**Product**
A machine that holds a closed tank lying down, turns it under one torch and welds its dished ends to the shell.

**Who needs it and why**
- Small tank makers who weld these seams by hand and lack skilled welders.
- We are a start-up building about 12 machines a year to order. The first must be earning at a customer's soon, so we can't wait for tooling or for parts that only one supplier makes.
- Mid-priced. Cost matters, but a machine that stands idle costs our customers more.

**Tanks**
- Stainless, 300 to 1,000 mm in diameter, up to 2,500 mm long and 500 kg, walls from 3 mm.
- Ends arrive tacked on. Each has a 27 mm hole in its centre.
- Shells may already have large openings. The centre of mass may lie 20 mm off the axis.

**Welding**
- TIG with filler wire, from the customer's own 400 A source.
- Endless turning, up to 2 rpm.
- The torch must follow a seam that wanders 20 mm either way, sideways or in height. The operator may steer it sideways.
- Inert gas must reach the inside while the tank turns.

**Use**
- One operator, who sees the seam close up and can choose where to stand.
- Tanks come in from the front, by crane or fork truck.
- An emergency stop ends the arc and all powered motion, and the tank must stay held.

**Site**
- Flat workshop floor, no pit. In work, at most 5.0 x 2.2 m and 3.1 m high, controls included.
- At most 3,000 kg without a tank.
- 400 V three-phase, 16 A. Dust, spatter and arc-starting interference are normal.
- The customer's welding bay screens the arc light.

---

**Holding a tank by its ends**

Turning rolls under the shell would be the cheapest way to turn a tank. But a large opening would drop onto a roll once a turn, and the tank would creep along its axis while I try to stay on a seam. So I hold it by its ends: a driven spindle at the left, a live centre at the right.

The load is 500 kg, so about 2.45 kN at each end. At the right, a phenolic pin of 26.6 mm enters the centre hole and carries that end by form. Less the 10 mm vent bored in it, its shear is 2,450 N / 477 mm² = 5.1 MPa. At the left, three jaws press on the dished end with pads sloped at 33 degrees, so thrust also centres the tank. In the worst position, with one jaw on top and unloaded, the other two carry thrust x tan 33° / 2. A 63 mm cylinder at 30 bar gives 9.35 kN, so they carry 3.0 kN without counting on friction. But their thrust then acts 135 mm below the axis, which adds 9.35 x 0.135 / 2.5 = 0.5 kN to the 2.45 kN of a 2.5 m tank. So the margin has to come from friction. That is too little under a hanging 500 kg: a hollow steel pin must replace the purge lance, enter the hole and carry this end by form too. Its bending, and its insulation from the weld current, have to be worked out. Air at 6 bar would need a 140 mm bore for the same thrust, and would be springy. I choose oil, adjustable down to 10 bar (3.1 kN) for thin ends. Nitrile pads on the 70 x 40 mm shoes spread the load.

Friction at the jaws turns the tank. With the mass 20 mm off centre I need 500 x 9.81 x 0.02 = 98 N m. With the jaws at their innermost contact radius, 125 mm, and a friction coefficient of 0.2, full thrust transmits about 280 N m.

The rear end of the spindle must stay free for gas and weld current, so the drive sits below it. A 750 W servo, a 300:1 gearbox and a 24 to 120 tooth pair give 3,000 / 300 / 5 = 2 rpm. I rate the axis at 560 N m. That puts 3.1 kN on module 3 teeth 30 mm wide, roughly 100 MPa of bending in the pinion but some 620 MPa of contact pressure, so both gears are hardened 42CrMo4. The spindle, also 42CrMo4, has a 48 mm bore and runs on 100 mm journals in two tapered roller bearings.

**One beam for two jobs**

A lathe bed under the tank would carry the tailstock, but it would take the place of the loading cradle, and the torch would need a second beam. I put one beam behind the tank instead: torch carriage on top, tailstock and work support hanging below. The front stays open.

The tank then hangs 730 mm forward of the beam's middle, so its weight twists the beam. I use a closed steel box, 300 x 300 x 10 mm. An H-section of the same height has less than a hundredth of its torsion constant. Half a tank at mid-span applies 2.45 kN x 0.73 m = 1.8 kN m, which twists the beam by about 0.00009 rad, or 0.06 mm at the live centre. A cast bed would need a pattern, so the frames are sawn tube and laser-cut plate, welded.

Welded tube isn't straight enough for linear guides. Bright steel pads are welded on and then milled, with a 4 mm shoulder for each of the beam's rails. The clamp needs that shoulder: 9.35 kN x 730 mm over blocks 500 mm apart is 13.7 kN sideways at each end of the tailstock. Eight M6 screws hold only about 12 kN by friction. Push screws on the saddle seat one block at each end without play.

The tailstock arm has two 10 mm side plates, 140 mm apart. Where they meet the saddle the thrust gives 5.6 kN m, so 37 kN in each plate, or 15 MPa. The tank's weight adds about 7 MPa.

A 25 mm ball screw positions the tailstock. Anchored at the far end it would be a 2.3 m strut that buckles near 7.5 kN, taking a 21 mm core and one end fixed. I anchor it at the head frame, so clamping pulls on it. The 15:1 gearbox leaves 1.0 N m for the braked 400 W motor to hold, before friction.

**From 300 to 1,000 mm**

The tops of the tanks lie between 1,220 and 1,570 mm above the floor. Between its limit switches, which trip 12 mm before the buffers, the lift moves the electrode from 1,143 to 1,569 mm. The arc-height slide adds the last few millimetres for the largest tank. The lift runs on a braked servo and a 5 mm screw, because it must not fall. The carriage runs on a rack at up to 125 mm/s and parks at the tail end while a tank is loaded, though its hoses still overhang the end of the longest tanks.

Fine motion comes from three bought ball-screw stages on an aluminium profile arm: 200 mm of reach, and 60 mm each for weave and arc height. Arc voltage steers the height. A seam camera feeds a monitor on the console, where the operator steers sideways with a joystick.

With its weave centred, the torch can weld no nearer than about 360 mm from the head wall, where the carriage's limit switch trips. A 300 mm tank with a proportional dish has its seam at about 260 mm, so 100 mm packers go under the jaws. For a 1,000 mm tank the jaw bars are turned end for end, and a deep dish there needs the packers too.

The support's cradle lifts with 6.85 kN against a 4.9 kN tank. Its column hangs from the beam and leans on the lower rail through an acetal pad, with 4.9 kN x 0.73 m / 0.97 m = 3.7 kN. A handwheel and a self-locking jack set the height. The cradle bars stand 230 mm apart. At that spacing a 300 mm tank would touch the plate between them, so a second pair of grooves holds them 150 mm apart for tanks under 450 mm.

**Current, gas and hoses**

Weld current must not cross a bearing. It leaves the tank by copper braids on the jaws, runs through faceplate and spindle to a copper ring, and passes to two 32 mm brushes: 400 A / 16.1 cm² = 25 A/cm². Phenolic insulates the live centre. Purge gas enters by a rotary union and, as drawn, a sprung acetal lance in the spindle, with a silicone bellows that seals round the hole. But the tailstock's pin fills the other hole, and a solid one would shut the air into a shell without openings. So a 10 mm bore in the pin, open to the tank through a cross hole, leads to two 8 mm holes in the cup. While welding I allow 20 l/min of argon: 333,000 mm³/s / 79 mm² = 4.2 m/s, or 15 Pa of dynamic pressure. Six times that, for all the turns and edges, is still only 0.9 mbar.

Brush dust and oil share the head frame with the electrics, so these get an IP54 enclosure of their own. Four energy chains serve carriage, lift, tailstock and support.

**Making and aligning twelve a year**

At this volume I pay for no moulds or dies. Sheet is cut and folded, most round parts are turned from bar or tube, and motors, guides, gearboxes and cylinders are catalogue items.

Boring both frames in line would need a very large machine, so alignment is done at assembly. Jack screws tilt the spindle housing parallel to the rails, and a 4.5 mm ring is ground to the gap that remains. The tailstock's sleeve shifts up to 3 mm onto the spindle's axis before its flange is tightened.

The order is: frames and beam, levelled and pinned; guides and rack; spindle and drive; tailstock and support; carriage, column and arm; then the remaining covers, chains and electrics. Two hinged panels open the head frame for service.

**Against the brief**

- Diameter: to be tested at both limits. Led out of the front of the support's column, the cradle's hoses would clear a 1,000 mm tank by only about 6 mm, and it would rub on them where the seam wanders 20 mm. So they leave the column by its side. With the arm at its lowest, where that tank needs it, they pass about 555 mm from the axis, which leaves 555 - 500 - 20 = 35 mm; smaller tanks leave more. At 300 mm the dish is some 8 degrees steeper than the jaw pads.
- Length 2,500 mm: met, with at least 300 mm of tailstock travel left for loading. The shortest tank is about 700 mm.
- 500 kg: missed until the new pin carries the left end, and then to be tested at full clamp pressure. Until then the jaws' margin rests on friction. At 10 bar they centre only about 170 kg without it.
- 20 mm imbalance: to be tested, since it rests on the friction assumed at the jaws.
- 3 mm walls: clamp marks are to be tested.
- 2 rpm, endless: met.
- Seam following: met in travel, with 30 mm each way, or about 25 mm where carriage or lift is at its limit. Steering is to be tested.
- 400 A: the brushes are rated 250 A each. Heating of the whole path is to be tested.
- Filler wire: a four-roll feeder and a 15 kg reel travel with the lift. Feeding is to be tested.
- Purge while turning: provided, for closed shells too. The seal, and the time that a large closed tank takes to clear, are to be tested.
- Space: 4.53 x 2.10 m and 2.81 m high, with the console close to the machine: met. Open service panels need another 0.8 m at the head end.
- Mass: about 2,785 kg estimated with the console's block and a 98 kg tank, so 2,690 kg without the tank. To be weighed.
- Emergency stop: the welding source is stopped, servos lose torque, contactors drop, and brakes and check valves hold. To be validated.
- Supply: 4 kW at 400 V is 5.8 A if the three phases share it evenly, against 16 A. But the servo drives are single-phase, so the current in the fullest phase has to be worked out before release.
- Loading from the front: open for a crane, but the longest tanks must come in under the carriage's hoses, with the lift raised. That is to be tried. A fork truck would cross the console's floor conduit, which needs a drive-over cover that isn't in the model yet. With that, a truck is to be tried.
- One operator near the seam: the console rolls on castors as far as its floor conduit allows. To be tried.
- Dust, spatter and interference: the enclosure, a mains filter and a filter board for the arc voltage are there. To be tested.
- Cost: not costed. Parts and hours must be priced before release.
- Parts: no tooling to wait for, but the guides and stages are drawn to one maker's types. A second maker and a delivery time must be found for each bought part.
- Standstill: not shown. The life of brushes, jaw pads and bearings has to be worked out, and spares listed.

The console has to stand when someone leans on its desk, for which I allow 200 N of push. On a 15 kg base with castors 330 mm apart it would tip at roughly 37 kg x 9.81 x 0.165 m / 1.3 m = 46 N. So the base is a 640 mm square of 25 mm steel plate, 80 kg, with castors 540 mm apart. Even swung inward they stand 0.25 m out, which gives 102 kg x 9.81 x 0.25 m / 1.3 m = 192 N. That is still too little, and a push on the desk's upper edge acts at 1.35 m. So a 20 kg steel block must be bolted onto the base: 122 kg x 9.81 x 0.25 m / 1.35 m = 222 N. They also stand outside the desk's edges, so weight laid on the desk can't tip it. That costs 0.13 m of depth and 85 kg.

One more weak spot remains. Below about 550 mm, the torch must be turned in its collar for the head seam, or its hoses meet the faceplate.

I haven't drawn the new pin for the left end or the console's block: the model below still shows the lance in the pin's place, and the base without its block. I won't release it until both are in.

design.py (build123d, millimetres) builds the pieces and their assembly, and ends with product, the parts list, where each made piece names the folder of its shop programs. Its other words: bodies: what moves as one, the first standing still; joins: how the copies of a body hold; joints: a tree, each at 0 in the pose drawn; stops: copies that meet at the end of a range; couples: gears, screws, belts and cables; springs: their two ends; cables: drawn only; order: each copy with the way it comes from, and how far; show: about six seconds of the product at work; slings: cloth or cord fast to two bodies; carries: the load of its use; yearly: how many are made in a year; spec: the ratings, loads, sizes and flows of such a product; drives: what moves each axis; tools: tool points with their payload. Part 1 of 7:

FILE: design.py
"""Circumferential tank welding machine: x along the spindle from the head wall, y toward the beam, z up."""
import math
from collections import defaultdict
from contextlib import contextmanager
from functools import cache

from build123d import *


RIGHT, LEFT, BACK, FRONT, UP, DOWN = (1, 0, 0), (-1, 0, 0), (0, 1, 0), (0, -1, 0), (0, 0, 1), (0, 0, -1)
CENTRE = [(0, 0)]


def grid(a, b, at=(0, 0)):
    """The four corners of a pattern, a by b."""
    return [(at[0] + i * a / 2, at[1] + j * b / 2) for i in (-1, 1) for j in (-1, 1)]


def pair(a, b=0):
    return [(-a / 2, b), (a / 2, b)]


def row(count, pitch):
    return [(pitch * (i - (count - 1) / 2), 0) for i in range(count)]


def polar(r, angle):
    return r * math.cos(math.radians(angle)), r * math.sin(math.radians(angle))


def circle(d, count, start=0):
    return [polar(d / 2, start + 360 * i / count) for i in range(count)]


def shifted(points, a, b):
    return [(p + a, q + b) for p, q in points]


# ---------------------------------------------------------------- sizes
# Fits and fasteners. Screws on turning or travelling parts and on the rails are set with medium threadlocker
SLIP, SPIGOT, PRESS = 0.05, 0.12, 0.03
PITCH = {3: 0.5, 4: 0.7, 5: 0.8, 6: 1, 8: 1.25, 10: 1.5, 12: 1.75, 16: 2, 20: 2.5}
CLEAR = {3: 3.4, 4: 4.5, 5: 5.5, 6: 6.6, 8: 9, 10: 11, 12: 13.5, 16: 17.5}
CAP_HEAD = {3: (5.5, 2.5), 4: (7, 3), 5: (8.5, 4), 6: (10, 5), 8: (13, 6), 10: (16, 8), 12: (18, 10), 16: (24, 14)}
BUTTON_HEAD = {4: (7.6, 2.2, 2.5), 5: (9.5, 2.75, 3), 6: (10.5, 3.3, 4), 8: (14, 4.4, 5)}
HEXAGON = {8: (13, 5.3, 6.8), 10: (16, 6.4, 8.4), 12: (18, 7.5, 10.8), 20: (30, 12.5, 18)}
VENT = 7
EDGE_BREAK = 0.3  # on the cut edges that a hand meets; small pieces are tumbled instead
RIVET_NUT = {4: 6.1, 5: 7.1, 6: 9.1, 8: 11.1, 10: 13.1}  # the holes for flush rivet nuts in thin walls

# End frames
SPAN, HEIGHT, AXIS_Z = 3750, 2150, 1070
FRONT_Y, REAR_Y, HEAD_W = -650, 1100, 490
SKIN, COVER_T, FOOT_T = 3, 2, 20
TUBE_W, TUBE_D, TUBE_WALL, TUBE_R = 160, 90, 5, 10
MID_Y, DEPTH = (FRONT_Y + REAR_Y) / 2, REAR_Y - FRONT_Y
BAY = DEPTH - 2 * TUBE_D
POST_Y = (FRONT_Y + TUBE_D / 2, REAR_Y - TUBE_D / 2)
HEAD_X, TAIL_FRAME_X, HEAD_BACK = -SKIN - TUBE_W / 2, SPAN + SKIN + TUBE_W / 2, -SKIN - TUBE_W
TOP_RAIL_Z, TAIL_SKIRT = HEIGHT - SKIN - TUBE_D, 175
STITCH_GAP, STITCH_Z = (3, 75), [150 + 120 * i for i in range(15)]
SPINDLE_UPRIGHT, PAD_UPRIGHT = 250, 505
FOOT_D, FOOT_Y, FOOT_BOLT_X, FOOT_BOLTS = 230, (-565, 1015), 120, 140
HEAD_FOOT_X, HEAD_FOOT_HOLES = (-535, 125), (-513, 80)
TIE_Z, TIE_HOLES, TIE_W, TIE_PLATE_T = 2100, grid(56, 62), 60, 10
TIE_BOLTS = TIE_HOLES[:3]
PAD_T, PAD_Y0, PAD_Y1 = 20, PAD_UPRIGHT + TUBE_D / 2, REAR_Y - TUBE_D
PAD_Z, LOW_PAD_Z = (1180, 1660), (265, 405)
PLATE_T, PLATE_Y0, PLATE_Y1, PLATE_H = 15, -610, 535, 915
PLATE_X = PLATE_T - SKIN
CONDUIT_AT, GLAND_HOLES = (-480, 200), grid(68, 68)
HATCH_AT, HATCH_HOLES = (-310, 230), grid(220, 110)
CASING_RETURN, PANEL_W, PANEL_H, PANEL_Z = 95, 824, 2100, 1085  # service side
PANEL_Y, PANEL_HOLES, MULLION, LIP = (MID_Y - 413, MID_Y + 413), grid(600, 2070) + pair(794), (20, 60), 50
HINGE_Z, HINGE_LEAF, HINGE_PITCH, HANDLE_SCREWS = (-700, 700), (-20, 65), 36, [(PANEL_W / 2 - 90, z) for z, _ in pair(120)]
INLETS = [(-400 + 70 * i, 300) for i in range(4)] + [(-400, 380)]  # mains, torch package, work lead, purge gas, welding source
SWITCH_AT, SWITCH_HOLES = (-330, 1500), pair(70)

# Beam, lower rail, walls
BEAM, BEAM_WALL, BEAM_Y, BEAM_Z, END_T = 300, 10, 730, 1445, 15
BEAM_L, BEAM_TOP, BEAM_LOW = SPAN - 2 * END_T, BEAM_Z + BEAM / 2, BEAM_Z - BEAM / 2
BEAM_FRONT, BEAM_REAR = BEAM_Y - BEAM / 2, BEAM_Y + BEAM / 2
BEAM_BOLTS, BEAM_PINS, TRAY_HOLE, TRAY_WAY, HOSE_HOLE = grid(230, 390), [(-80, 200), (80, -200)], (225, 65), (124, 70, 20), (175, -175)
LEAD_HOLE, WAY_HOLE, PAD_HOLE, BUSH_LONG, LEAD_RUN = 14, 24, 44, 40, 85
LOW_W, LOW_H, LOW_WALL, LOW_Y, LOW_Z = 200, 100, 5, 780, 275
LOW_TOP, LOW_FRONT = LOW_Z + LOW_H / 2, LOW_Y - LOW_W / 2
LOW_BOLTS, LOW_WAY = [(-70, 75), (0, 75), (122, 75), (122, 15)], (-35, 25)
COVER_L, COVER_SCREWS, COVER_SCREW_Z = 1861, [440 * i for i in range(-2, 3)], 97
COVER_X = [SPAN / 2 + x for x, _ in pair(COVER_L + 0.2)]
WALL_L, WALL_NOTCH, WALL_SCREWS = 922, 43, (-250, 250)
WALL_X = [SPAN / 2 + (i - 1.5) * (WALL_L + 1) for i in range(4)]
TRAY_Z, TRAY_SCREW_Z, SHELF_Z, WALL_JOINT_Z, LOW_FLANGE_Y = 1476, 1450, 1207, 1500, 840  # tray and shelf

# Guides and stops
GUIDES = {25: dict(w=23, h=22, floor=13, screw=6, block=(84, 48), top=40, holes=grid(35, 35), deep=8),  # HGH25CA
          20: dict(w=20, h=17.5, floor=9, screw=5, block=(77.5, 44), top=30, holes=grid(36, 32), deep=6)}  # HGH20CA
RAIL_L, RAIL_GAUGE, RAIL_PAD, BLOCK_BASE, TAIL_BLOCK_BASE = 3580, 200, (50, 15), 380, 500
RAIL_PITCH, SHORT_RAIL_L, SHOULDER_H = 60, 800, 4
RAIL_HOLES, SHORT_RAIL_HOLES = row(60, RAIL_PITCH), row(13, RAIL_PITCH)
SADDLE_T, SADDLE_L, TAIL_SADDLE_L, SADDLE_HALF = 18, 470, 590, 130
PUSH_PLATE, PUSH_PLATE_SCREWS, PUSH_SCREWS = (76, 34, 12), [(x, SADDLE_T / 2) for x in (-28, 0, 28)], pair(28, SADDLE_T + 8)
RAIL_RISE = RAIL_PAD[1] + GUIDES[25]["top"]
SADDLE_Z, CARRIAGE_Z = BEAM_LOW - RAIL_RISE, BEAM_TOP + RAIL_RISE
STOP_W, STOP_H, STOP_T, STOP_OFFSET, BUFFER_L = 28, 50, 20, 47, 20
STOP_BAR = (30, 50)  # width and length of a stop block
LIMIT, LIMIT_EYE, LIMIT_SCREWS, LIMIT_FLOOR = (32, 20, 8), 8, [(16, y) for y, _ in pair(11)], 4.8
LIMIT_GAP, LIMIT_EARLY = 3, 12  # a limit switch is passed 3 off, and trips 12 before the buffer is touched; the carriage stops in 8

# Spindle but for the faceplate and jaws
HOUSING_D, HOUSING_END, HOUSING_BOLTS, HOUSING_FLANGE = 220, -200, circle(250, 8, 22.5), (280, 15)
FITTING_T, HOUSING_JACKS = 4.5, circle(250, 4, 10)
TOOLING_HOLES = circle(260, 8)  # hold plates down while their bores are cut
GLAND_T, GLAND_SCREWS = 14, circle(200, 4, 45)
MAIN_BEARING, MAIN_SEAT = (100, 180, 37), 179.98  # 30220
JOURNAL_X, COLLAR_D, NOSE_X, SPINDLE_BORE, GEAR_SEAT, SPINDLE_END = (-193, 5), 120, 60, 50, 95, -276
NOSE_SCREWS, FACE_SCREWS, RING_SCREWS = circle(86, 6), circle(220, 8, 22.5), circle(70, 6)
FACE_D, FACE_X, FACE_T, REGISTER_D, FACE_HOLE = 960, 80, 20, 160, 36
JAW_ANGLE, JAW_SLOT, JAW_SCREWS, JAW_TOUCH, JAW_RANGE = 164.5, 18, (385, 435), 270, (-145, 12)
JAW_W, JAW_BAR, JAW_BAR_T, JAW_FOOT, JAW_HOLES, PACKER_L, PACKER_Z = 25, (235, 460), 30, (240, 310), (255, 295, 335), 100, 560
SHOE_L, SHOE_W, SHOE_T, JAW_PAD_T, BRAID_T, BRAID_SCREW = 70, 40, 8, 8, 2, 75
JAW_MID, JAW_NUT_L, JAW_NUT_W, TONGUE_W, TONGUE_H = sum(JAW_SCREWS) / 2, 76, 35, JAW_SLOT - 0.3, 10
JAW_FOOT_SCREWS = pair(JAW_HOLES[1] - JAW_HOLES[0])
MODULE, GEAR_TEETH, PINION_TEETH, BACKLASH, GEAR_X, GEAR_T = 3, 120, 24, 0.2, -256, 30
PINION_Z = AXIS_Z - MODULE * (GEAR_TEETH + PINION_TEETH) / 2
NUT_THREAD, GEAR_KEY, KEY_FLOOR = (90, 2), (14, GEAR_SEAT / 2 + 3.8), GEAR_SEAT / 2 - 5.5
RING_D, RING_T, UNION_SPIGOT, HOME_AT, HOME_GAP = 290, 8, 16, (130, 95), 10
RING_X = SPINDLE_END - RING_T
BAR_X, BAR_T, BAR_Z, BRUSH_D, BRUSH_L, BRUSHES, WORK_LEAD = -300, 20, 95, 32, 40, pair(162), 12
BRUSH_SEAT, BRUSH_COLLAR, SPRING_POCKET = 40, 46, 24
SPRING_D, SPRING_WIRE, SPRING_COILS, SPRING_FREE, SPRING_FITTED = 22, 1.6, 6, 38, 22
DRIVE_PAD_T = 25  # keeps the gearbox 5.5 behind the housing's flange
BRACKET_X, BRACKET_T, BRACKET_BOLTS = HEAD_BACK - DRIVE_PAD_T, 15, grid(2 * SPINDLE_UPRIGHT, 90)
LANCE_D, LANCE_TIP, LANCE_PISTON, LANCE_RANGE = 34, 104, 40, (-6, 140)
LANCE_BACK = NOSE_X - LANCE_RANGE[1] - LANCE_PISTON
LANCE_SPRING = dict(wire=2.5, outer=42, active_coils=18, free_length=350, fitted_length=LANCE_BACK - RING_X - UNION_SPIGOT)

# Tank
TANK_D, TANK_X, TANK_WALL, DISH, DISH_FLANGE, TANK_PORT, TANK_OUT = 720, (120, 1855), 3, 205, 50, 27, 800
SEAM_X = (TANK_X[0] + DISH + DISH_FLANGE, TANK_X[1] - DISH - DISH_FLANGE)

# Motors, worm gearboxes and ball screws
SERVOS = {60: dict(length=140, pilot=50, holes=circle(70, 4, 45), screw=5, shaft=14, out=30, key=5, plug=50),
          80: dict(length=165, pilot=70, holes=circle(90, 4, 45), screw=6, shaft=19, out=35, key=6, plug=60)}
WORMS = {40: dict(motor=60, bore=18, key=6, screw=6), 64: dict(motor=80, bore=25, key=8, screw=8)}
WORM_HOLES, WORM_H, WORM_Z, WORM_FACE = [(30, -35), (30, 35), (-15, -38), (-15, 38)], 100, 61, 75
RATIO = dict(spindle=300, carriage=50, lift=10, tail=15, jack=5)
LEAD = dict(lift=5, tail=10, jack=5, stage=5)
SCREW_D, SCREW_RISE, NUT_RISE, NUT_BLOCK_L, NUT_FLANGE = 25, 29, 26, 50, 10
NUT_SCREWS, NUT_BLOCK_SCREWS, FLOAT_SCREWS = [polar(25.5, a) for a in (45, 135, 225, 315)], grid(90, 28), pair(66)
SHEAR_PINS, PIN_HOLE = pair(90), 8.1  # ISO 8752 pins of 8 in H12 holes
THRUST_D, THRUST_H, THRUST_SCREWS = 136, 45, pair(112)
FLOAT_BEARING, END_BEARING, TENSION_L, TENSION_SCREWS = (17, 30, 13), (17, 30, 9), 44, grid(66, 22)  # NA4903 and 51103
THICK_WASHER = (8.4, 23, 4)  # DIN 6340
JOURNAL_L = dict(lift=17, tail=48)
FLOAT_SEAT, END_SEAT, END_WALL = FLOAT_BEARING[1] - 0.03, (END_BEARING[1] + 1, 4), (19, 22)

# Tailstock
TAIL_X, TAIL_W, TAIL_SIDE_T, TAIL_HALF, TAIL_NOSE, TAIL_FACET, TAIL_WEB = 2005, 160, 10, 127, -200, 75, 6
WEB_LAP = 10  # of the top web on the saddle's edge
TAIL_RANGE, CLAMP_RANGE = (-900, 1215), (-135, 15)
TAIL_SADDLE_X, TAIL_NUT_X, TENSION_X, TAIL_THRUST_X = TAIL_X + 140, TAIL_X - 120, 3302, -PAD_T
NOSE_COVER_SCREWS, NOSE_LIP, HOSE_CLAMP_Y, HOSE_CLAMP_SCREWS, HOSE_NOTCH = pair(110), 50, 400, [(0, -24), (0, 24)], (45, 70, 45)
CLAMP_LEADS = ((10, -9), (10, 2), (5, 11))  # two hoses and a switch lead: diameter, height in the bundle
TAIL_LEFT, TAIL_BUFFER_Z, TAIL_LIMIT_X, FINGER_TIP = TAIL_X - TAIL_W / 2, 1194, 1863, 298
SLEEVE_L, SLEEVE_D, SLEEVE_BORE, SLEEVE_FLANGE, SLEEVE_SCREWS, SLEEVE_PLAY, SLEEVE_JACKS = 365, 120, 95, (180, 15), circle(150, 8, 22.5), 3, (0, 120, 240)
BUSH_D, BUSH_L, WIPER_T, KEY_PIN, SLEEVE_VENT = 100, 130, 8, 182, 325
QUILL_X, QUILL_L, QUILL_D, CAP_T, CAP_SHIM, CAP_SCREWS = 1908, 345, 90, 8, 1, circle(76, 4, 45)
CENTRE_BEARING, CENTRE_SPAN = (35, 62, 18), (6, 106)  # 32007
CUP_D, CUP_T, CUP_BACK, CUP_WEB, LINING, PIN_SEAT, PIN_NOSE = 190, 35, 1892, 12, (140, 184), (40, 12), 25
PIN_VENT, CUP_VENT = 10, 8  # let the air out of a closed shell
CYLINDER_FLANGE, CYLINDER_SCREWS = 15, circle(108, 6, 30)
ROD_D_CLAMP, ROD_THREAD, ROD_NUT, ROD_FLOAT, RETAINER, RETAINER_SCREWS = 28, (20, 1.5), (40, 24), 1, (70, 8), circle(56, 4, 45)

# Work support
SUPPORT_X, SUPPORT_RANGE, HEIGHT_RANGE, CRADLE_STROKE = 990, (-300, 1830), (-145, 260), 70
MAST_W, MAST_D, MAST_Y, MAST_Z, MAST_WAY, BOOM_WAY = 300, 100, 620, 65, (55, 800), (95, 300)
MAST_FRONT, MAST_REAR, MAST_WALL = MAST_Y - MAST_D / 2, MAST_Y + MAST_D / 2, 6
MAST_GAUGE, MAST_PAD, MAST_RAIL_Z, MAST_BLOCKS = 220, (30, 10), 560, (345, 555)
LOCK_X, LOCK_L, LOCK_SCREWS, LOCK_AXIS = -255, 30, grid(20, 20), 18.5
SLIDE_T, SLIDE_Y = 15, MAST_FRONT - MAST_PAD[1] - GUIDES[20]["top"]
BOOM_W, BOOM_T, BOOM_FRONT, BOOM_Z, SLIDE_LOW = 286, 5, -148, (380, 590), 175
BOOM_COVER_SCREWS, HANGER_SCREWS = [(-125, 396 + 42 * i) for i in range(5)], grid(174, 70, (0, 522))
HANGER_Z, HANGER_T, HANGER_SHIM, COVER_GAP, GUIDED_SCREWS, TOOL_Z, TOOL_SCREWS = 440, 8, 2, 1.5, grid(44, 124), 602, grid(70, 120)
CRADLE, CRADLE_Z, TOOL_SEAT, BAR_D, BAR_L, BAR_Y, BAR_GROOVE, GROOVE_DEEP, BAR_SCREWS = 270, (592, 624), 114, 35, 970, 115, 14, 3, 200
INNER_BAR_Y, TOOL_RECESS = 75, 9  # the bars' second place, for tanks under 450
JACK_Y, JACK_Z, JACK_D, PIN_Z, LUG_T, LUG_GAP, LUG_HALF = 455, 481, 24, 68, 25, 28, 32
WHEEL_D, WHEEL_Y, HUB_Y, WHEEL_SHAFT, WHEEL_BEARING_SCREWS, COUNTER_PIN = 200, -235, (-5, 45), 14, pair(56), (0, 22)
WEAR_SCREWS, CONE_L, CONE_AT, STOP_BRACKET, STOP_BRACKET_SCREWS = pair(160), 35, 32, (120, 58, 88, 4), grid(55, 46, (62, 0))

# Carriage and column
CARRIAGE_X, CARRIAGE_RANGE, LIFT_RANGE = 1670, (-1250, 1260), (-300, 150)
CARRIAGE_TOP, PINION_AT, PINION_D, CHAIN_SEAT_T, CARRIAGE_EARTH = CARRIAGE_Z + SADDLE_T, (215, 13), 40, 8, (100, 128)
RACK, RACK_PITCH_LINE, RACK_X, RACK_HOLE_PITCH = 24, 22, 1900, 130  # module 2, its pitch line 22 from its back
RACK_HOLES = row(20, RACK_HOLE_PITCH)
RACK_L, RAIL_PAD_L = len(RACK_HOLES) * RACK_HOLE_PITCH, len(RAIL_HOLES) * RAIL_PITCH
RACK_Y, RACK_PAD, DOG_SCREWS = BEAM_Y + PINION_AT[1] + PINION_D / 2 + RACK_PITCH_LINE / 2, (30, 10), pair(14)
COLUMN_W, COLUMN_D, COLUMN_Y, COLUMN_FOOT, COLUMN_TOP, COLUMN_PLATE = 200, 100, 770, 15, 2650, 12
COLUMN_FRONT, COLUMN_REAR = COLUMN_Y - COLUMN_D / 2, COLUMN_Y + COLUMN_D / 2
COLUMN_BOLTS, COLUMN_CAP_SCREWS = grid(280, 110), grid(150, 50)
LIFT_GAUGE, LIFT_PAD, LIFT_RAIL_Z, LIFT_Z, LIFT_BLOCKS, FLOAT_Z = 170, (30, 25), 2210, 2270, 150, 1790
LIFT_Y, INNER_Y = COLUMN_FRONT - SCREW_RISE, COLUMN_FRONT - LIFT_PAD[1] - GUIDES[20]["top"]
HOOD_W, HOOD_Y, HOOD_Z, HOOD_SCREWS, STRIP_Y = 252, 600, 1755, 180, 690
LIFT_W, LIFT_H, INNER_T, OUTER_T, OUTER_Y, CHEEK_T = 300, 270, 15, 20, 570, 20
CHEEK_SCREWS = [(x, z) for x in (-140, 140) for z in (-122, 0, 122)]
CHAIN_BAR_Z, CHAIN_BAR_X, CHAIN_BAR_SCREWS, COLUMN_WAY = 2220, (1590, 1905), (-60, 20), 2090

# Arm and torch head
ARM, ARM_X, ARM_Z, ARM_TIP, CROSS, CROSS_X, CROSS_SCREWS = 100, 1690, 2263, -200, 50, (1260, 1820), (-90, 90)
SLOT_W, SLOT_LIP, CORE_D = 10, 5, 10.2
PEG_D, PEG_L, PEG_RIB, PEG_LEAD = 8, 10, 1.2, 1  # the end cap's pegs
UPPER_BAR_SCREWS, PACKAGE_X, PACKAGE_AXIS, PACKAGE_ENDS, PACKAGE_D = (-110, -55), 1410, (0, -28), (-120, 30), 26
PACKAGE_TURN = 40  # the sleeve points forward, so that the package clears the head wall
PACKAGE_SCREWS = circle(130, 2, -PACKAGE_TURN)
DUCT_SCREWS, DUCT_Y, LAMP_Y = (-130, 440), (-200, 510), (250, 470)
STAGE_H, STAGE_AXIS, STAGE_BLOCK, STAGE_FLOOR, STAGE_NOSE = 33, 20, 51, 6, 55  # KK60 stage
STAGE_HOLES = {60: grid(90, 30), 200: grid(130, 30, (35, 0))}
STAGE_TOP, NEMA_HOLES = grid(20, 30), grid(47.14, 47.14)  # NEMA 23 face
REACH_RANGE, FINE_RANGE, REACH_Y, SPACER_T, SPACER_SCREWS = (-170, 30), (-30, 30), 140, 15, grid(240, 50)
REACH_MID, REACH_X = REACH_Y + sum(REACH_RANGE) / 2, ARM_X - ARM / 2 - SPACER_T
ANGLE_X, ANGLE_Y, HEAD_T, WEAVE_X, ARC_X, ARC_T = REACH_X - STAGE_H, 96, 10, 1505, 1510, 15
ADAPTER_Y = ANGLE_Y - STAGE_H
ARC_Y = ADAPTER_Y - HEAD_T - STAGE_H
GUARD_SCREWS = [(1490, ARM_Z - 5), (1490, ARM_Z + 20)]
POST_T, POST_X, POST_HEAD_X, POST_LOW, POST_SCREWS = 20, (1553, 1603), 1507, 1590, grid(34, 110, (1542, 2055)) + [(1542, 2055)]
TORCH_X, TORCH_Y, TORCH_D, ARC_GAP, TORCH_CLAMP_Z, TORCH_CLAMP_SCREWS = SEAM_X[1], -35, 38, 3, 1605, pair(26)
TORCH_Z = AXIS_Z + math.sqrt((TANK_D / 2) ** 2 - TORCH_Y ** 2) + ARC_GAP
ROD_D, ROD_STEP, ROD_Z, LOW_ROD_Z, MAST_ROD_Y, CAMERA_Y, WIRE_GUIDE_Y = 16, 22, 1685, 1603, -175, -255, -115
HOLDER_SCREWS, SLIT = [(0, -18), (0, 18)], 2
SPOOL_AT, SPOOL_W, SPOOL_T, SPOOL_SCREWS = (625, 2455), 122, 8, pair(30)
FEEDER_AT, FEEDER_SCREWS, SPOOL_PLATE_SCREWS = (335, 2370), pair(120), (2300, 2360)

# Energy chains: outer radius, height, width, fixed run, moving run
LOW_CHAIN, TRAY_CHAIN, LIFT_CHAIN = (165, 50, 75, 465, 960), (125, 50, 100, 900, 660), (117, 35, 65, 255, 160)
LOW_CHAIN_AT, TRAY_CHAIN_AT = (2105, 745, LOW_TOP + LOW_CHAIN[0]), (2620, 970, TRAY_Z + TRAY_CHAIN[0])
LIFT_CHAIN_AT = (1860, COLUMN_REAR + CROSS - LIFT_CHAIN[0] + LIFT_CHAIN[1], 2505)
TAIL_CHAIN = (100, 35, 50, 470, 630)
TAIL_CHAIN_AT, TAIL_ARM_SCREWS = (2960, 965, SHELF_Z + TAIL_CHAIN[0]), pair(30, 105)
TAB_T, TAB_HOLE, TAB_SCREWS, RAIL_EXIT = 4, 30, 36, LOW_CHAIN_AT[0] - LOW_CHAIN[3] - 100

# Console
CONSOLE_AT, CONSOLE_TURN, CASTOR_H, BASE_T, STAND, STAND_GLAND_Z = (2706, -533), 20, 68, 25, 90, 150
BASE_W, BASE_D, BASE_Y = 640, 640, -30  # wide and heavy, for someone who leans on the desk
CASTORS = grid(540, 540, (0, BASE_Y))
DESK_W, DESK_H, DESK_D, DESK_SLOPE, LID_SCREWS = 430, 325, 115, 45, grid(404, 290)
DESK_POST_Y, DESK_ANGLE_Y, DESK_ANGLE_SCREWS = 48, 18, grid(140, 90)
COLUMNS, ROWS, BUTTON_HOLE = [65 * (i - 2.5) for i in range(6)], [72 * (i - 1.5) for i in range(4)], 22.5
CONTROLS = {"Stop button": [(0, 3)], "Blue button": [(0, 2)], "Black button": [(0, 1), (1, 1), (4, 1), (0, 0)], "Red button": [(5, 3)],
            "Green button": [(5, 2), (5, 1)], "White button": [(5, 0)], "Selector": [(3, 0), (4, 0)], "Jog pad": [(1, 0), (2, 0)],
            "Potentiometer": [(2, 1)], "Joystick": [(3, 1)]}
CONTROLS = {name: [(COLUMNS[i], ROWS[j]) for i, j in cells] for name, cells in CONTROLS.items()}
SCREEN_Y, SCREEN_SCREWS, MONITOR_LEAN, MONITOR_FOOT, VESA = 76, pair(216), 15, pair(70, -75), grid(75, 75)  # VESA 75
MONITOR_LEAD, IO_AT, IO_SCREWS = (80, -70), (150, -20), [(0, -50), (0, 50)]

# Electrics in the head frame: width, height, depth, places on the mounting plate
BACKPLATE_Z, BACKPLATE_T, BACKPLATE_SCREWS = 1700, 5, grid(2 * SPINDLE_UPRIGHT, 600)
CABINET, CABINET_DEEP, CABINET_T, CABINET_RIM, FILTER, FILTER_AT = 700, 300, 1.5, 20, 125, ((-1, -220), (1, 230))
CABINET_PIN, CABINET_SCREWS = (-CABINET_DEEP - 1, -CABINET / 2 - 7), [((CABINET - CABINET_RIM) / 2, z) for z, _ in pair(500)]
ENTRY, ENTRY_X, ENTRY_ROWS, ENTRY_COLUMNS = (90, 420), -237, (-25, 0, 25), [30 * (i - 5.5) for i in range(12)]
FLANGE_T, ENTRY_SCREWS, FILTER_SCREWS = 6, grid(60, 400, (ENTRY_X, 0)), [grid(136, 136, (-CABINET_DEEP / 2, z)) for _, z in FILTER_AT]
BACKPLATE_X = HEAD_BACK - CABINET_T
ELECTRICS = {"Servo drive": (55, 160, 170, [(30 + 65 * i, 180) for i in range(4)]), "Mains filter": (60, 160, 90, [(-50, 180)]),
             "Contactor": (45, 85, 95, [(-120, 180), (240, -40)]), "Breaker": (72, 85, 75, [(-200, 180)]), "Supply 24 V": (50, 125, 115, [(-200, -40)]),
             "Supply 48 V": (65, 125, 125, [(-125, -40)]), "Safety relay": (23, 100, 115, [(-55, -40)]), "PLC": (200, 100, 75, [(100, -40)]),
             "Terminal strip": (220, 50, 45, [(-100, -220)]), "Motor breaker": (45, 85, 75, [(240, -220)])}
BOARD, BOARD_AT, BOARD_HOLES, BOARD_TERMINAL, STANDOFF = (140, 70, 1.6), (115, -220), grid(130, 60), 62, 12
EARTH_AT, EARTH_Z, UNIT_FLANGE = (-160, -285), 1320, 3.5
PACK_AT, PACK_SCREWS, VALVE_AT, VALVE_SCREWS = (-330, 600), grid(230, 330), (-330, 250), pair(110)

STEEL, SHEET, C45, ALLOY = "mild steel S235", "steel DC01", "steel C45", "alloy steel 42CrMo4"
ALU, ALU_SHEET, ALU_PROFILE = "aluminium 6061-T6", "aluminium 5052-H32", "aluminium 6063-T6"
WHITE, BLUE, GREY, RED = "#e3e4e1 paint", "#1690dc paint", "#b4b8ba paint", "#d8291f plastic"
ZINC, BLACKENED, BRIGHT, ANODISED, BLACK = "zinc steel", "blackened steel", "steel", "aluminium", "black plastic"

# ---------------------------------------------------------------- features
# Points across an axis are (y, z) for X, (x, z) for Y and (x, y) for Z.
CUT = Mode.SUBTRACT
WAYS = {"X": RIGHT, "Y": BACK, "Z": UP}


def frame(origin, x, z):
    return Plane(origin, x_dir=x, z_dir=z).location


def across(axis, at):
    return {"X": Plane.YZ.offset(at), "Y": Plane.XZ.offset(-at), "Z": Plane.XY.offset(at)}[axis]


def spots(axis, at, points):
    return [{"X": (at, a, b), "Y": (a, at, b), "Z": (a, b, at)}[axis] for a, b in points]


def contour(points):
    """A face through points (a, b) or (a, b, corner radius)."""
    corners = []
    for before, (a, b, *r), after in zip(points[-1:] + points[:-1], points, points[1:] + points[:1]):
        p = Vector(a, b)
        u, v = (Vector(*before[:2]) - p).normalized(), (Vector(*after[:2]) - p).normalized()
        half = math.radians(u.get_angle(v)) / 2
        corners.append([p + u * (r[0] / math.tan(half)), p + (u + v).normalized() * (r[0] / math.sin(half) - r[0]), p + v * (r[0] / math.tan(half))] if r and r[0] else [p])
    arcs = [Edge.make_three_point_arc(*c) for c in corners if len(c) == 3]
    lines = [Edge.make_line(c[-1], d[0]) for c, d in zip(corners, corners[1:] + corners[:1]) if (c[-1] - d[0]).length > 1e-6]
    return Face(Wire(arcs + lines))


def oblong(w, h, at=(0, 0), r=0):
    a, b, c, d = grid(w, h, at)
    return [(*p, r) for p in (a, c, d, b)]


def bounds(a0, a1, b0, b1, r=0):
    return oblong(abs(a1 - a0), abs(b1 - b0), ((a0 + a1) / 2, (b0 + b1) / 2), r)


def clipped(w, h, c, at=(0, 0)):
    """A rectangle with its corners cut off."""
    return shifted([(c - w / 2, -h / 2), (w / 2 - c, -h / 2), (w / 2, c - h / 2), (w / 2, h / 2 - c), (w / 2 - c, h / 2), (c - w / 2, h / 2), (-w / 2, h / 2 - c), (-w / 2, c - h / 2)], *at)


def prism(axis, outline, start, end, mode=Mode.ADD):
    """Extrudes an outline along the axis."""
    extrude(across(axis, min(start, end)) * contour(list(outline)), abs(end - start), dir=WAYS[axis], mode=mode)


def block(x0, x1, y0, y1, z0, z1, mode=Mode.ADD):
    prism("Z", bounds(x0, x1, y0, y1), z0, z1, mode)


def boss(axis, points, d, start, end, mode=Mode.ADD):
    with Locations(*[Plane(p, z_dir=WAYS[axis]) for p in spots(axis, (start + end) / 2, points)]):
        Cylinder(d / 2, abs(end - start), mode=mode)


def drill(axis, points, d, start, end):
    boss(axis, points, d, start, end, CUT)


def turned(axis, profile, mode=Mode.ADD, points=CENTRE):
    """Revolves a closed profile of (place along the axis, diameter)."""
    for origin in spots(axis, 0, points):
        plane = Plane(origin, x_dir=WAYS[axis], z_dir=FRONT if axis != "Y" else UP)
        revolve(plane * contour([(s, d / 2, *r) for s, d, *r in profile]), Axis(origin, WAYS[axis]), mode=mode)


def ring(axis, bore, d, start, end, edge=0.5):
    """A plain ring with lead-in chamfers."""
    a, b = sorted((start, end))
    turned(axis, [(a + edge, bore), (a, bore + 2 * edge), (a, d - 2 * edge), (a + edge, d), (b - edge, d), (b, d - 2 * edge), (b, bore + 2 * edge), (b - edge, bore)])


def tap(axis, points, d, face, end):
    """Blind threads from the face to the end, drilled three pitches deeper."""
    way, core = math.copysign(1, end - face), d - PITCH[d]
    floor = end + way * 3 * PITCH[d]
    turned(axis, [(face, 0), (face, d), (end, d), (end, core), (floor, core), (floor + way * 0.3 * core, 0)], CUT, points)


def sink(axis, points, d, face, end):
    """Countersunk holes for ISO 10642 screws."""
    neck = face + math.copysign(1.12 * d - CLEAR[d] / 2, end - face)
    turned(axis, [(face, 0), (face, 2.24 * d), (neck, CLEAR[d]), (end, CLEAR[d]), (end, 0)], CUT, points)


def box_tube(axis, w, h, wall, start, end):
    prism(axis, oblong(w, h, r=2 * wall), start, end)
    prism(axis, oblong(w - 2 * wall, h - 2 * wall, r=wall), start, end, CUT)


def bend_radius(t):
    return t if t < 3 else 1.5 * t


def folded(axis, path, t, start, end):
    """Sheet folded along a path, which is one of its faces; the metal lies to the left of it."""
    ways = [(Vector(*b) - Vector(*a)).normalized() for a, b in zip(path, path[1:])]
    face, other = [], []
    for p, u, v in zip(path, ways[:1] + ways, ways + ways[-1:]):
        turn, r = u.cross(v).Z, bend_radius(t)
        q = Vector(*p) + Vector(-u.Y - v.Y, u.X + v.X) * (t / (1 + u.dot(v)))
        face.append((*p, 0 if abs(turn) < 1e-9 else r + t * (turn > 0)))
        other.append((q.X, q.Y, 0 if abs(turn) < 1e-9 else r + t * (turn < 0)))
    prism(axis, face + other[::-1], start, end)


def break_edges(part, t, size, rounds=()):
    """Chamfers the cut edges of a sheet or tube of thickness t on both sides; of its circles, those of the diameters in rounds. Size 0 leaves the piece as it is cut."""
    if size:
        normals = defaultdict(list)
        for face in part.faces():
            for edge in face.edges():
                normals[edge].append(face.normal_at(edge @ 0.5))
        square = [edge for edge, sides in normals.items() if sides[0].dot(sides[-1]) < 0.5 and abs(edge.length - t) > 0.01]
        chamfer([edge for edge in square if not edge.is_closed or round(2 * edge.radius, 1) in rounds], size)


def break_ends(part, size):
    """Chamfers the outline of both sawn ends of a profile along X."""
    if size:
        faces = part.faces().sort_by(Axis.X)
        chamfer(faces[0].outer_wire().edges() + faces[-1].outer_wire().edges(), size)


def toothed(teeth, start, end):
    """Involute teeth of 20 degrees about X, the first one on +y."""
    pitch = MODULE * teeth / 2
    base, root, tip = pitch * math.cos(math.radians(20)), pitch - 1.25 * MODULE, pitch + MODULE
    roll = lambda r: math.tan(a := math.acos(min(base / r, 1))) - a
    half = lambda r: math.degrees((math.pi * MODULE - BACKLASH) / 4 / pitch + roll(pitch) - roll(r))
    radii, edges = [max(base, root), (max(base, root) + tip) / 2, tip], []
    for i in range(teeth):
        at = lambda r, side, k=i: Vector(*polar(r, 360 * k / teeth + side * half(r)))
        edges += [Edge.make_three_point_arc(*[at(r, side) for r in radii]) for side in (-1, 1)]
        edges += [Edge.make_line(at(tip, -1), at(tip, 1)), Edge.make_line(at(root, 1), at(root, -1, i + 1))]
        edges += [Edge.make_line(at(root, side), at(base, side)) for side in (-1, 1) if base > root]
    extrude(across("X", start) * Face(Wire(edges)), end - start, dir=RIGHT)


def slot_profile(axis, size, start, end):
    """Slotted aluminium profile: one cell up to 50 mm, four above."""
    half, cells = size / 2, [0] if size <= 50 else [-size / 4, size / 4]
    side = [(half, -half, 3)]
    for c in cells:
        flank = [(half, SLOT_W / 2), (half - SLOT_LIP, SLOT_W / 2), (half - SLOT_LIP, 9), (half - 9.5, 9), (half - 14, SLOT_W / 2)]
        side += [(a, c - b) for a, b in flank] + [(a, c + b) for a, b in flank[::-1]]
    quarters = lambda points: [(a * c - b * s, a * s + b * c, *r) for c, s in ((1, 0), (0, 1), (-1, 0), (0, -1)) for a, b, *r in points]
    prism(axis, quarters(side), start, end)
    drill(axis, [(a, b) for a in cells for b in cells], CORE_D, start, end)
    if size > 50:
        w = size / 4 - 12
        prism(axis, quarters([(w, -w, 3), (half - 4, -w, 1), (half - 4, w, 1)]), start, end, CUT)


def keyway(axis, w, floor, start, end):
    """A round-ended key seat in a shaft along X or Y; it opens toward +z."""
    prism("Z", bounds(start, end, -w / 2, w / 2, w / 2) if axis == "X" else bounds(-w / 2, w / 2, start, end, w / 2), floor, floor + 2 * w, CUT)


# ---------------------------------------------------------------- list of pieces
pieces = {}


def title(make):
    return make.__name__.removeprefix("make_").replace("_", " ").capitalize()


def made(material, finish):
    def enter(make):
        pieces[title(make)] = {"folder": make.__name__.removeprefix("make_"), "material": material, "finish": finish}
        return cache(make)
    return enter


def buy(name, sold_as, finish, grams, threads=(), **more):
    pieces[name] = {"bought": sold_as, "finish": finish, "grams": grams, **({"threads": list(threads)} if threads else {}), **more}


def bought(*entry, **more):
    def enter(make):
        buy(title(make), *entry, **more)
        return cache(make)
    return enter


def threads(axis, points, d, start, end, pitch=None, male=False):
    return [{"male": male, "d": d, "pitch": pitch or PITCH[d], "from": a, "to": b} for a, b in zip(spots(axis, start, points), spots(axis, end, points))]


# ---------------------------------------------------------------- end frames
def post_holes():
    return [p for y in POST_Y for p in shifted(TIE_HOLES, y - MID_Y, TIE_Z)]


def pad_windows():
    """The beam's pad stands through the skin; the lower rail's lies behind it."""
    prism("X", bounds(PAD_Y0 - 1 - MID_Y, PAD_Y1 + 1 - MID_Y, PAD_Z[0] - 1, PAD_Z[1] + 1), 0, SKIN, CUT)
    drill("X", shifted(LOW_BOLTS, LOW_Y - MID_Y, LOW_Z), CLEAR[12], 0, SKIN)
    drill("X", shifted([LOW_WAY], LOW_Y - MID_Y, LOW_Z), WAY_HOLE, 0, SKIN)


@made(STEEL, WHITE)
def make_post():
    with BuildPart() as p:
        box_tube("Z", TUBE_W, TUBE_D, TUBE_WALL, 0, HEIGHT - FOOT_T)
        drill("X", shifted(TIE_HOLES, 0, TIE_Z - FOOT_T), RIVET_NUT[8], TUBE_W / 2 - 2 * TUBE_WALL, TUBE_W / 2)
    return p.part


@made(STEEL, WHITE)
def make_post_cap():
    with BuildPart() as p:
        prism("Z", oblong(TUBE_W, TUBE_D, r=TUBE_R), 0, 10)
    return p.part


@made(STEEL, WHITE)
def make_cross_rail():
    with BuildPart() as p:
        box_tube("Y", TUBE_W, TUBE_D, TUBE_WALL, -BAY / 2, BAY / 2)
        drill("Z", CENTRE, VENT, -TUBE_D / 2, 0)
    return p.part


@made(STEEL, WHITE)
def make_head_upright():
    foot = FOOT_T + TUBE_D
    with BuildPart() as p:
        box_tube("Z", TUBE_W, TUBE_D, TUBE_WALL, 0, TOP_RAIL_Z - foot)
        drill("X", [(0, AXIS_Z + BAR_Z - foot)], RIVET_NUT[8], -TUBE_W / 2, 0)
        drill("X", [(0, BACKPLATE_Z + z - foot) for _, z in BACKPLATE_SCREWS[:2]] + [(0, EARTH_Z - foot)], 5, -TUBE_W / 2, 0)
        drill("X", [(0, PACKER_Z + r - foot) for r, _ in JAW_FOOT_SCREWS], RIVET_NUT[10], -TUBE_W / 2, 0)
    return p.part


@made(STEEL, WHITE)
def make_tail_upright():
    with BuildPart() as p:
        box_tube("Z", TUBE_W, TUBE_D, TUBE_WALL, 0, TOP_RAIL_Z - TAIL_SKIRT - TUBE_D)
        drill("Y", [(0, 100)], VENT, -TUBE_D / 2, 0)
    return p.part


@made(STEEL, WHITE)
def make_head_foot(edge=EDGE_BREAK):
    with BuildPart() as p:
        prism("Z", clipped(HEAD_FOOT_X[1] - HEAD_FOOT_X[0], FOOT_D, 25, (sum(HEAD_FOOT_X) / 2, 0)), 0, FOOT_T)
        drill("Z", [(x, y) for x in HEAD_FOOT_HOLES for y, _ in pair(FOOT_BOLTS)], CLEAR[16], 0, FOOT_T)
        break_edges(p.part, FOOT_T, edge)
    return p.part


@made(STEEL, WHITE)
def make_tail_foot(edge=EDGE_BREAK):
    with BuildPart() as p:
        prism("Z", clipped(260, FOOT_D, 30, (30, 0)), 0, FOOT_T)
        drill("Z", [(FOOT_BOLT_X, y) for y, _ in pair(FOOT_BOLTS)], 20, 0, FOOT_T)
        drill("Z", [(FOOT_BOLT_X, 0)], 22, 0, FOOT_T)
        break_edges(p.part, FOOT_T, edge)
    return p.part


def beam_pad():
    prism("X", bounds(PAD_Y0 - BEAM_Y, PAD_Y1 - BEAM_Y, PAD_Z[0] - BEAM_Z, PAD_Z[1] - BEAM_Z), 0, PAD_T)
    drill("X", BEAM_BOLTS, 16, 0, PAD_T)
    drill("X", BEAM_PINS, PIN_HOLE, 0, PAD_T)


def tray_way(less=0):
    w, h, r = TRAY_WAY
    return oblong(w - 2 * less, h - 2 * less, (TRAY_HOLE[0] + 20, TRAY_HOLE[1]), r - less)


@made(STEEL, WHITE)
def make_head_pad():
    screw = -BEAM / 2 - SCREW_RISE
    with BuildPart() as p:
        beam_pad()
        drill("X", [(0, screw)], 34, 0, PAD_T)
        drill("X", shifted(THRUST_SCREWS, 0, screw), 10, 0, PAD_T)
        prism("X", tray_way(), 0, PAD_T, CUT)
        drill("X", [HOSE_HOLE, (0, 0)], PAD_HOLE, 0, PAD_T)
    return p.part


@made(STEEL, WHITE)
def make_tail_pad(edge=EDGE_BREAK):
    with BuildPart() as p:
        beam_pad()
        break_edges(p.part, PAD_T, edge)
    return p.part


@made(STEEL, WHITE)
def make_low_pad():
    with BuildPart() as p:
        prism("X", bounds(PAD_Y0 - LOW_Y, PAD_Y1 - LOW_Y, LOW_PAD_Z[0] - LOW_Z, LOW_PAD_Z[1] - LOW_Z), 0, PAD_T)
        drill("X", LOW_BOLTS, 12, 0, PAD_T)
        drill("X", [LOW_WAY], WAY_HOLE, 0, PAD_T)
    return p.part


@made(STEEL, WHITE)
def make_spindle_plate(edge=EDGE_BREAK):
    with BuildPart() as p:
        prism("X", bounds(PLATE_Y0, PLATE_Y1, -PLATE_H / 2, PLATE_H / 2), 0, PLATE_T)
        drill("X", CENTRE, HOUSING_D, 0, PLATE_T)
        drill("X", HOUSING_BOLTS, 12, 0, PLATE_T)
        drill("X", TOOLING_HOLES, CLEAR[6], 0, PLATE_T)
        break_edges(p.part, PLATE_T, edge)
    return p.part


@made(STEEL, WHITE)
def make_head_skin(edge=EDGE_BREAK):
    conduit = (CONDUIT_AT[0] - MID_Y, CONDUIT_AT[1])
    with BuildPart() as p:
        prism("X", bounds(-DEPTH / 2, DEPTH / 2, FOOT_T, HEIGHT), 0, SKIN)
        prism("X", bounds(PLATE_Y0 - 1 - MID_Y, PLATE_Y1 + 1 - MID_Y, AXIS_Z - PLATE_H / 2 - 1, AXIS_Z + PLATE_H / 2 + 1), 0, SKIN, CUT)
        pad_windows()
        drill("X", post_holes(), CLEAR[8], 0, SKIN)
        drill("X", [conduit], 50, 0, SKIN)
        drill("X", shifted(GLAND_HOLES, *conduit), RIVET_NUT[5], 0, SKIN)
        break_edges(p.part, SKIN, edge)
    return p.part


@made(STEEL, WHITE)
def make_tail_inner_skin(edge=EDGE_BREAK):
    with BuildPart() as p:
        prism("X", bounds(-DEPTH / 2, DEPTH / 2, TAIL_SKIRT, HEIGHT), 0, SKIN)
        pad_windows()
        drill("X", post_holes(), CLEAR[8], 0, SKIN)
        break_edges(p.part, SKIN, edge)
    return p.part


@made(SHEET, WHITE)
def make_tail_outer_skin(edge=EDGE_BREAK):
    """The lands between the notches of its edges are stitch-welded to the posts."""
    deep, long = STITCH_GAP
    with BuildPart() as p:
        prism("X", bounds(-BAY / 2, BAY / 2, 0, HEIGHT - 10 - TAIL_SKIRT), 0, COVER_T)
        for at in [q for z in STITCH_Z for q in pair(BAY, z)]:
            prism("X", oblong(2 * deep, long, at), 0, COVER_T, CUT)
        break_edges(p.part, COVER_T, edge)
    return p.part


def panel_screws(y0, y1, z0, z1):
    """The screws of the service panels that fall within these bounds."""
    return [(y, z) for mid in PANEL_Y for y, z in shifted(PANEL_HOLES, mid, PANEL_Z) if y0 < y < y1 and z0 < z < z1]


PANEL_NUTS = {"Front casing": panel_screws(FRONT_Y, FRONT_Y + CASING_RETURN, 0, HEIGHT), "Rear casing": panel_screws(REAR_Y - CASING_RETURN, REAR_Y, 0, HEIGHT),
              "Head roof": panel_screws(FRONT_Y, REAR_Y, HEIGHT - LIP, HEIGHT), "Head floor": panel_screws(FRONT_Y, REAR_Y, 0, FOOT_T + LIP)}
MULLION_NUTS = panel_screws(MID_Y - MULLION[1] / 2, MID_Y + MULLION[1] / 2, 0, HEIGHT)
HINGE_SCREWS = [[(y, z + s) for z in HINGE_Z for s, _ in pair(HINGE_PITCH)] for y in HINGE_LEAF]  # in the casing and in the panel, from the panel's edge
PANEL_EDGE = PANEL_Y[0] - PANEL_W / 2 - FRONT_Y


@made(STEEL, WHITE)
def make_front_casing(edge=EDGE_BREAK):
    with BuildPart() as p:
        folded("Z", [(-HEAD_W, CASING_RETURN), (-HEAD_W, -SKIN), (0, -SKIN)], SKIN, FOOT_T, HEIGHT)
        prism("Y", oblong(190, 80, HATCH_AT, 8), -SKIN, 0, CUT)
        drill("Y", shifted(HATCH_HOLES, *HATCH_AT), RIVET_NUT[5], -SKIN, 0)
        drill("X", shifted(PANEL_NUTS["Front casing"], -FRONT_Y, 0), RIVET_NUT[6], -HEAD_W, -HEAD_W + SKIN)
        drill("X", shifted(HINGE_SCREWS[0], PANEL_EDGE, PANEL_Z), RIVET_NUT[5], -HEAD_W, -HEAD_W + SKIN)
        break_edges(p.part, SKIN, edge)
    return p.part


@made(STEEL, WHITE)
def make_rear_casing(edge=EDGE_BREAK):
    with BuildPart() as p:
        folded("Z", [(0, SKIN), (-HEAD_W, SKIN), (-HEAD_W, -CASING_RETURN)], SKIN, FOOT_T, HEIGHT)
        drill("Y", INLETS, 32.5, 0, SKIN)
        prism("Y", oblong(50, 50, SWITCH_AT, 3), 0, SKIN, CUT)
        drill("Y", shifted(SWITCH_HOLES, *SWITCH_AT), RIVET_NUT[5], 0, SKIN)
        drill("X", shifted(PANEL_NUTS["Rear casing"], -REAR_Y, 0), RIVET_NUT[6], -HEAD_W, -HEAD_W + SKIN)
        drill("X", [(-PANEL_EDGE - y, PANEL_Z + z) for y, z in HINGE_SCREWS[0]], RIVET_NUT[5], -HEAD_W, -HEAD_W + SKIN)
        break_edges(p.part, SKIN, edge)
    return p.part


@made(STEEL, WHITE)
def make_mullion():  # stiffens the edge where the service panels meet, and swings out with the front one
    with BuildPart() as p:
        box_tube("Z", *MULLION, COVER_T, FOOT_T + LIP + 5, HEIGHT - LIP - 5)
        drill("X", shifted(MULLION_NUTS, -MID_Y, 0), RIVET_NUT[6], -MULLION[0] / 2, 0)
    return p.part

@made(STEEL, WHITE)
def make_head_roof(edge=EDGE_BREAK):
    half = DEPTH / 2 - CASING_RETURN - 1
    with BuildPart() as p:
        folded("Y", [(-SKIN, 0), (-HEAD_W, 0), (-HEAD_W, -LIP)], SKIN, -DEPTH / 2, DEPTH / 2)
        for s in (-1, 1):
            block(-HEAD_W, -HEAD_W + 10, s * half, s * DEPTH / 2, -LIP, 0, CUT)
            block(HEAD_BACK - 1, 0, s * (BAY / 2 - 1), s * DEPTH / 2, -LIP, 0, CUT)
        drill("X", shifted(PANEL_NUTS["Head roof"], -MID_Y, -HEIGHT), RIVET_NUT[6], -HEAD_W, -HEAD_W + SKIN)
        break_edges(p.part, SKIN, edge)
    return p.part


@made(STEEL, WHITE)
def make_head_floor(edge=EDGE_BREAK):
    half = DEPTH / 2 - CASING_RETURN - 1
    with BuildPart() as p:
        folded("Y", [(-HEAD_W, LIP), (-HEAD_W, 0), (HEAD_BACK, 0)], SKIN, -DEPTH / 2, DEPTH / 2)
        for s in (-1, 1):
            block(-HEAD_W, -HEAD_W + 10, s * half, s * DEPTH / 2, 0, LIP, CUT)
        drill("X", shifted(PANEL_NUTS["Head floor"], -MID_Y, -FOOT_T), RIVET_NUT[6], -HEAD_W, -HEAD_W + SKIN)
        drill("Z", shifted(PACK_SCREWS, PACK_AT[0], PACK_AT[1] - MID_Y) + shifted(VALVE_SCREWS, VALVE_AT[0], VALVE_AT[1] - MID_Y), RIVET_NUT[6], 0, SKIN)
        break_edges(p.part, SKIN, edge)
    return p.part


@made(SHEET, WHITE)
def make_service_panel(edge=EDGE_BREAK):  # a door on two hinges
    with BuildPart() as p:
        prism("X", oblong(PANEL_W, PANEL_H, r=5), 0, COVER_T)
        drill("X", PANEL_HOLES + HANDLE_SCREWS, CLEAR[6], 0, COVER_T)
        drill("X", shifted(HINGE_SCREWS[1], -PANEL_W / 2, 0), RIVET_NUT[5], 0, COVER_T)
        for z in [s * (750 + 25 * i) for s in (-1, 1) for i in range(4)]:
            prism("X", oblong(300, 7, (0, z), 3.5), 0, COVER_T, CUT)
        break_edges(p.part, COVER_T, edge)
    return p.part


@made(SHEET, WHITE)
def make_hatch():
    with BuildPart() as p:
        prism("Y", oblong(245, 135, r=4), -COVER_T, 0)
        drill("Y", HATCH_HOLES, CLEAR[5], -COVER_T, 0)
    return p.part


@made(STEEL, WHITE)
def make_gland_plate():
    with BuildPart() as p:
        prism("X", oblong(90, 90, r=4), 0, 4)
        drill("X", GLAND_HOLES, CLEAR[5], 0, 4)
        drill("X", CENTRE, 32.5, 0, 4)
    return p.part


@made(STEEL, WHITE)
def make_tie_plate():
    with BuildPart() as p:
        prism("X", oblong(TUBE_D, 100, r=3), 0, TIE_PLATE_T)
        drill("X", TIE_HOLES, CLEAR[8], 0, TIE_PLATE_T)
    return p.part


# ---------------------------------------------------------------- beam, lower rail, walls
STOP_Y = BEAM_Y - STOP_OFFSET
CARRIAGE_STOPS = [frame((CARRIAGE_X + travel + way * (STOP_T / 2 + BUFFER_L), STOP_Y, BEAM_TOP), (-way, 0, 0), UP) for travel, way in zip(CARRIAGE_RANGE, (-1, 1))]
TAIL_STOPS = [frame((TAIL_NUT_X + travel + way * (NUT_BLOCK_L / 2 + BUFFER_L), BEAM_Y - way * STOP_OFFSET, BEAM_LOW), (-way, 0, 0), DOWN) for travel, way in zip(TAIL_RANGE, (-1, 1))]
LIFT_STOPS = [frame((CARRIAGE_X - way * STOP_OFFSET, COLUMN_FRONT, LIFT_Z + travel + way * (NUT_BLOCK_L / 2 + BUFFER_L)), (0, 0, -way), FRONT) for travel, way in zip(LIFT_RANGE, (-1, 1))]
LIMIT_AT = Pos(BUFFER_L + LIMIT_EARLY, 0, 0)


def lead_hole(stop):
    """Where the lead of a stop's limit switch goes into the tube."""
    return (stop * Pos(LEAD_RUN, 0, 0)).position


def limit_holes(stop):
    return [(stop * LIMIT_AT * Pos(*at, 0)).position for at in LIMIT_SCREWS]


@made(STEEL, WHITE)
def make_beam():
    mid, wall = SPAN / 2, BEAM / 2 - BEAM_WALL
    with BuildPart() as p:
        box_tube("X", BEAM, BEAM, BEAM_WALL, -BEAM_L / 2, BEAM_L / 2)
        drill("Y", [(x + s - mid, z) for x in COVER_X for s in COVER_SCREWS for z in (-COVER_SCREW_Z, COVER_SCREW_Z)], 6, -BEAM / 2, -wall)
        drill("Y", [(x + s - mid, TRAY_SCREW_Z - BEAM_Z) for x in WALL_X for s in WALL_SCREWS], 6, wall, BEAM / 2)
        drill("Z", [(TENSION_X + b - mid, a) for a, b in TENSION_SCREWS], 10, -BEAM / 2, -wall)
        for stops_at, z in ((CARRIAGE_STOPS, 1), (TAIL_STOPS, -1)):
            drill("Z", [(lead_hole(at).X - mid, lead_hole(at).Y - BEAM_Y) for at in stops_at], LEAD_HOLE, z * wall, z * BEAM / 2)
            drill("Z", [(q.X - mid, q.Y - BEAM_Y) for at in stops_at for q in limit_holes(at)], 3, z * wall, z * BEAM / 2)
    return p.part


@made(STEEL, WHITE)
def make_beam_end():
    with BuildPart() as p:
        prism("X", oblong(BEAM, 440, r=5), 0, END_T)
        drill("X", BEAM_BOLTS, CLEAR[16], 0, END_T)
        drill("X", BEAM_PINS, PIN_HOLE, 0, END_T)
        drill("X", [(0, -BEAM / 2 - SCREW_RISE)], 34, 0, END_T)
        drill("X", CENTRE, PAD_HOLE, 0, END_T)
    return p.part


def seat(size, shoulder, length, holes):
    """One of two bars that lie end to end on the beam, with a seat and a shoulder that are milled once they are welded on."""
    w, h = size
    prism("X", [(-w / 2, 0), (w / 2, 0), (w / 2, h + SHOULDER_H), (shoulder, h + SHOULDER_H), (shoulder, h), (-w / 2, h)], -length / 4, length / 4)
    drill("Z", row(len(holes) // 2, length / len(holes)), 6, 0, h)


@made(STEEL, BRIGHT)
def make_rail_pad():  # its shoulder sets the rail straight, and takes the clamp's side thrust
    with BuildPart() as p:
        seat(RAIL_PAD, GUIDES[25]["w"] / 2, RAIL_PAD_L, RAIL_HOLES)
    return p.part


@made(STEEL, BRIGHT)
def make_rack_pad():  # milled in one clamping with the upper rails' seats, which keeps the mesh even
    with BuildPart() as p:
        seat(RACK_PAD, RACK_PITCH_LINE / 2, RACK_L, RACK_HOLES)
    return p.part


@made(STEEL, WHITE)
def make_stop_block():  # carries a buffer
    wide, long = STOP_BAR
    with BuildPart() as p:
        prism("X", bounds(-wide / 2, wide / 2, 0, STOP_H), -long, 0)
        tap("X", [(0, SCREW_RISE)], 6, 0, -STOP_T)
    return p.part


@made(STEEL, BLUE)
def make_dog():  # stops the support's slide against a hard turn of the handwheel
    wide, long = STOP_BAR
    with BuildPart() as p:
        prism("X", bounds(-wide / 2, wide / 2, 0, STOP_H), 0, long)
    return p.part


@made(STEEL, ZINC)
def make_carriage_dog():  # passes over the limit switches, and meets the buffers
    with BuildPart() as p:
        prism("X", bounds(-STOP_W / 2, STOP_W / 2, LIMIT[2] + LIMIT_GAP - RAIL_RISE, 0), -STOP_T / 2, STOP_T / 2)
        tap("Z", [(b, a) for a, b in DOG_SCREWS], 6, 0, -14)
    return p.part


def support_stops():
    """Where the two buffer brackets stand on the lower rail, and the way that their feet point."""
    return [(SUPPORT_X + travel + way * (MAST_W / 2 + CONE_L), way) for travel, way in zip(SUPPORT_RANGE, (-1, 1))]


def tab_holes(at, run):
    return [(at[0] - run - TAB_HOLE, at[1] + y) for y, _ in pair(TAB_SCREWS)]


@made(STEEL, WHITE)
def make_lower_rail():
    mid = SPAN / 2
    with BuildPart() as p:
        box_tube("X", LOW_W, LOW_H, LOW_WALL, -BEAM_L / 2, BEAM_L / 2)
        drill("Z", [(x + s - mid, LOW_FLANGE_Y - LOW_Y) for x in WALL_X for s in WALL_SCREWS], 5, 0, LOW_H / 2)
        drill("Z", shifted(tab_holes(LOW_CHAIN_AT, LOW_CHAIN[3]), -mid, -LOW_Y), RIVET_NUT[8], 0, LOW_H / 2)
        drill("Z", [(RAIL_EXIT - mid, LOW_WAY[0])], WAY_HOLE, 0, LOW_H / 2)
        drill("Y", [(x + way * a - mid, b) for x, way in support_stops() for a, b in STOP_BRACKET_SCREWS], RIVET_NUT[8], -LOW_W / 2, 0)
    return p.part


@made(STEEL, WHITE)
def make_lower_rail_end():
    with BuildPart() as p:
        prism("X", bounds(-LOW_W / 2 - 5, 145, -LOW_H / 2 - 5, 95, 5), 0, END_T)
        drill("X", LOW_BOLTS, CLEAR[12], 0, END_T)
        drill("X", [LOW_WAY], WAY_HOLE, 0, END_T)
    return p.part


@made(STEEL, WHITE)
def make_tie_bar():
    with BuildPart() as p:
        box_tube("X", TIE_W, TIE_W, 3, TIE_PLATE_T - SPAN / 2, SPAN / 2 - TIE_PLATE_T)
        drill("Y", [(x + s - SPAN / 2, 0) for x in WALL_X for s in WALL_SCREWS], RIVET_NUT[6], 0, TIE_W / 2)
    return p.part


@made(STEEL, BLUE)
def make_upper_cover(edge=EDGE_BREAK):
    with BuildPart() as p:
        folded("X", [(0, 78), (0, 136), (-38, 191), (-38, 297)], SKIN, -COVER_L / 2, COVER_L / 2)
        drill("Y", [(x, COVER_SCREW_Z) for x in COVER_SCREWS], CLEAR[6], -SKIN, 0)
        break_edges(p.part, SKIN, edge)
    return p.part
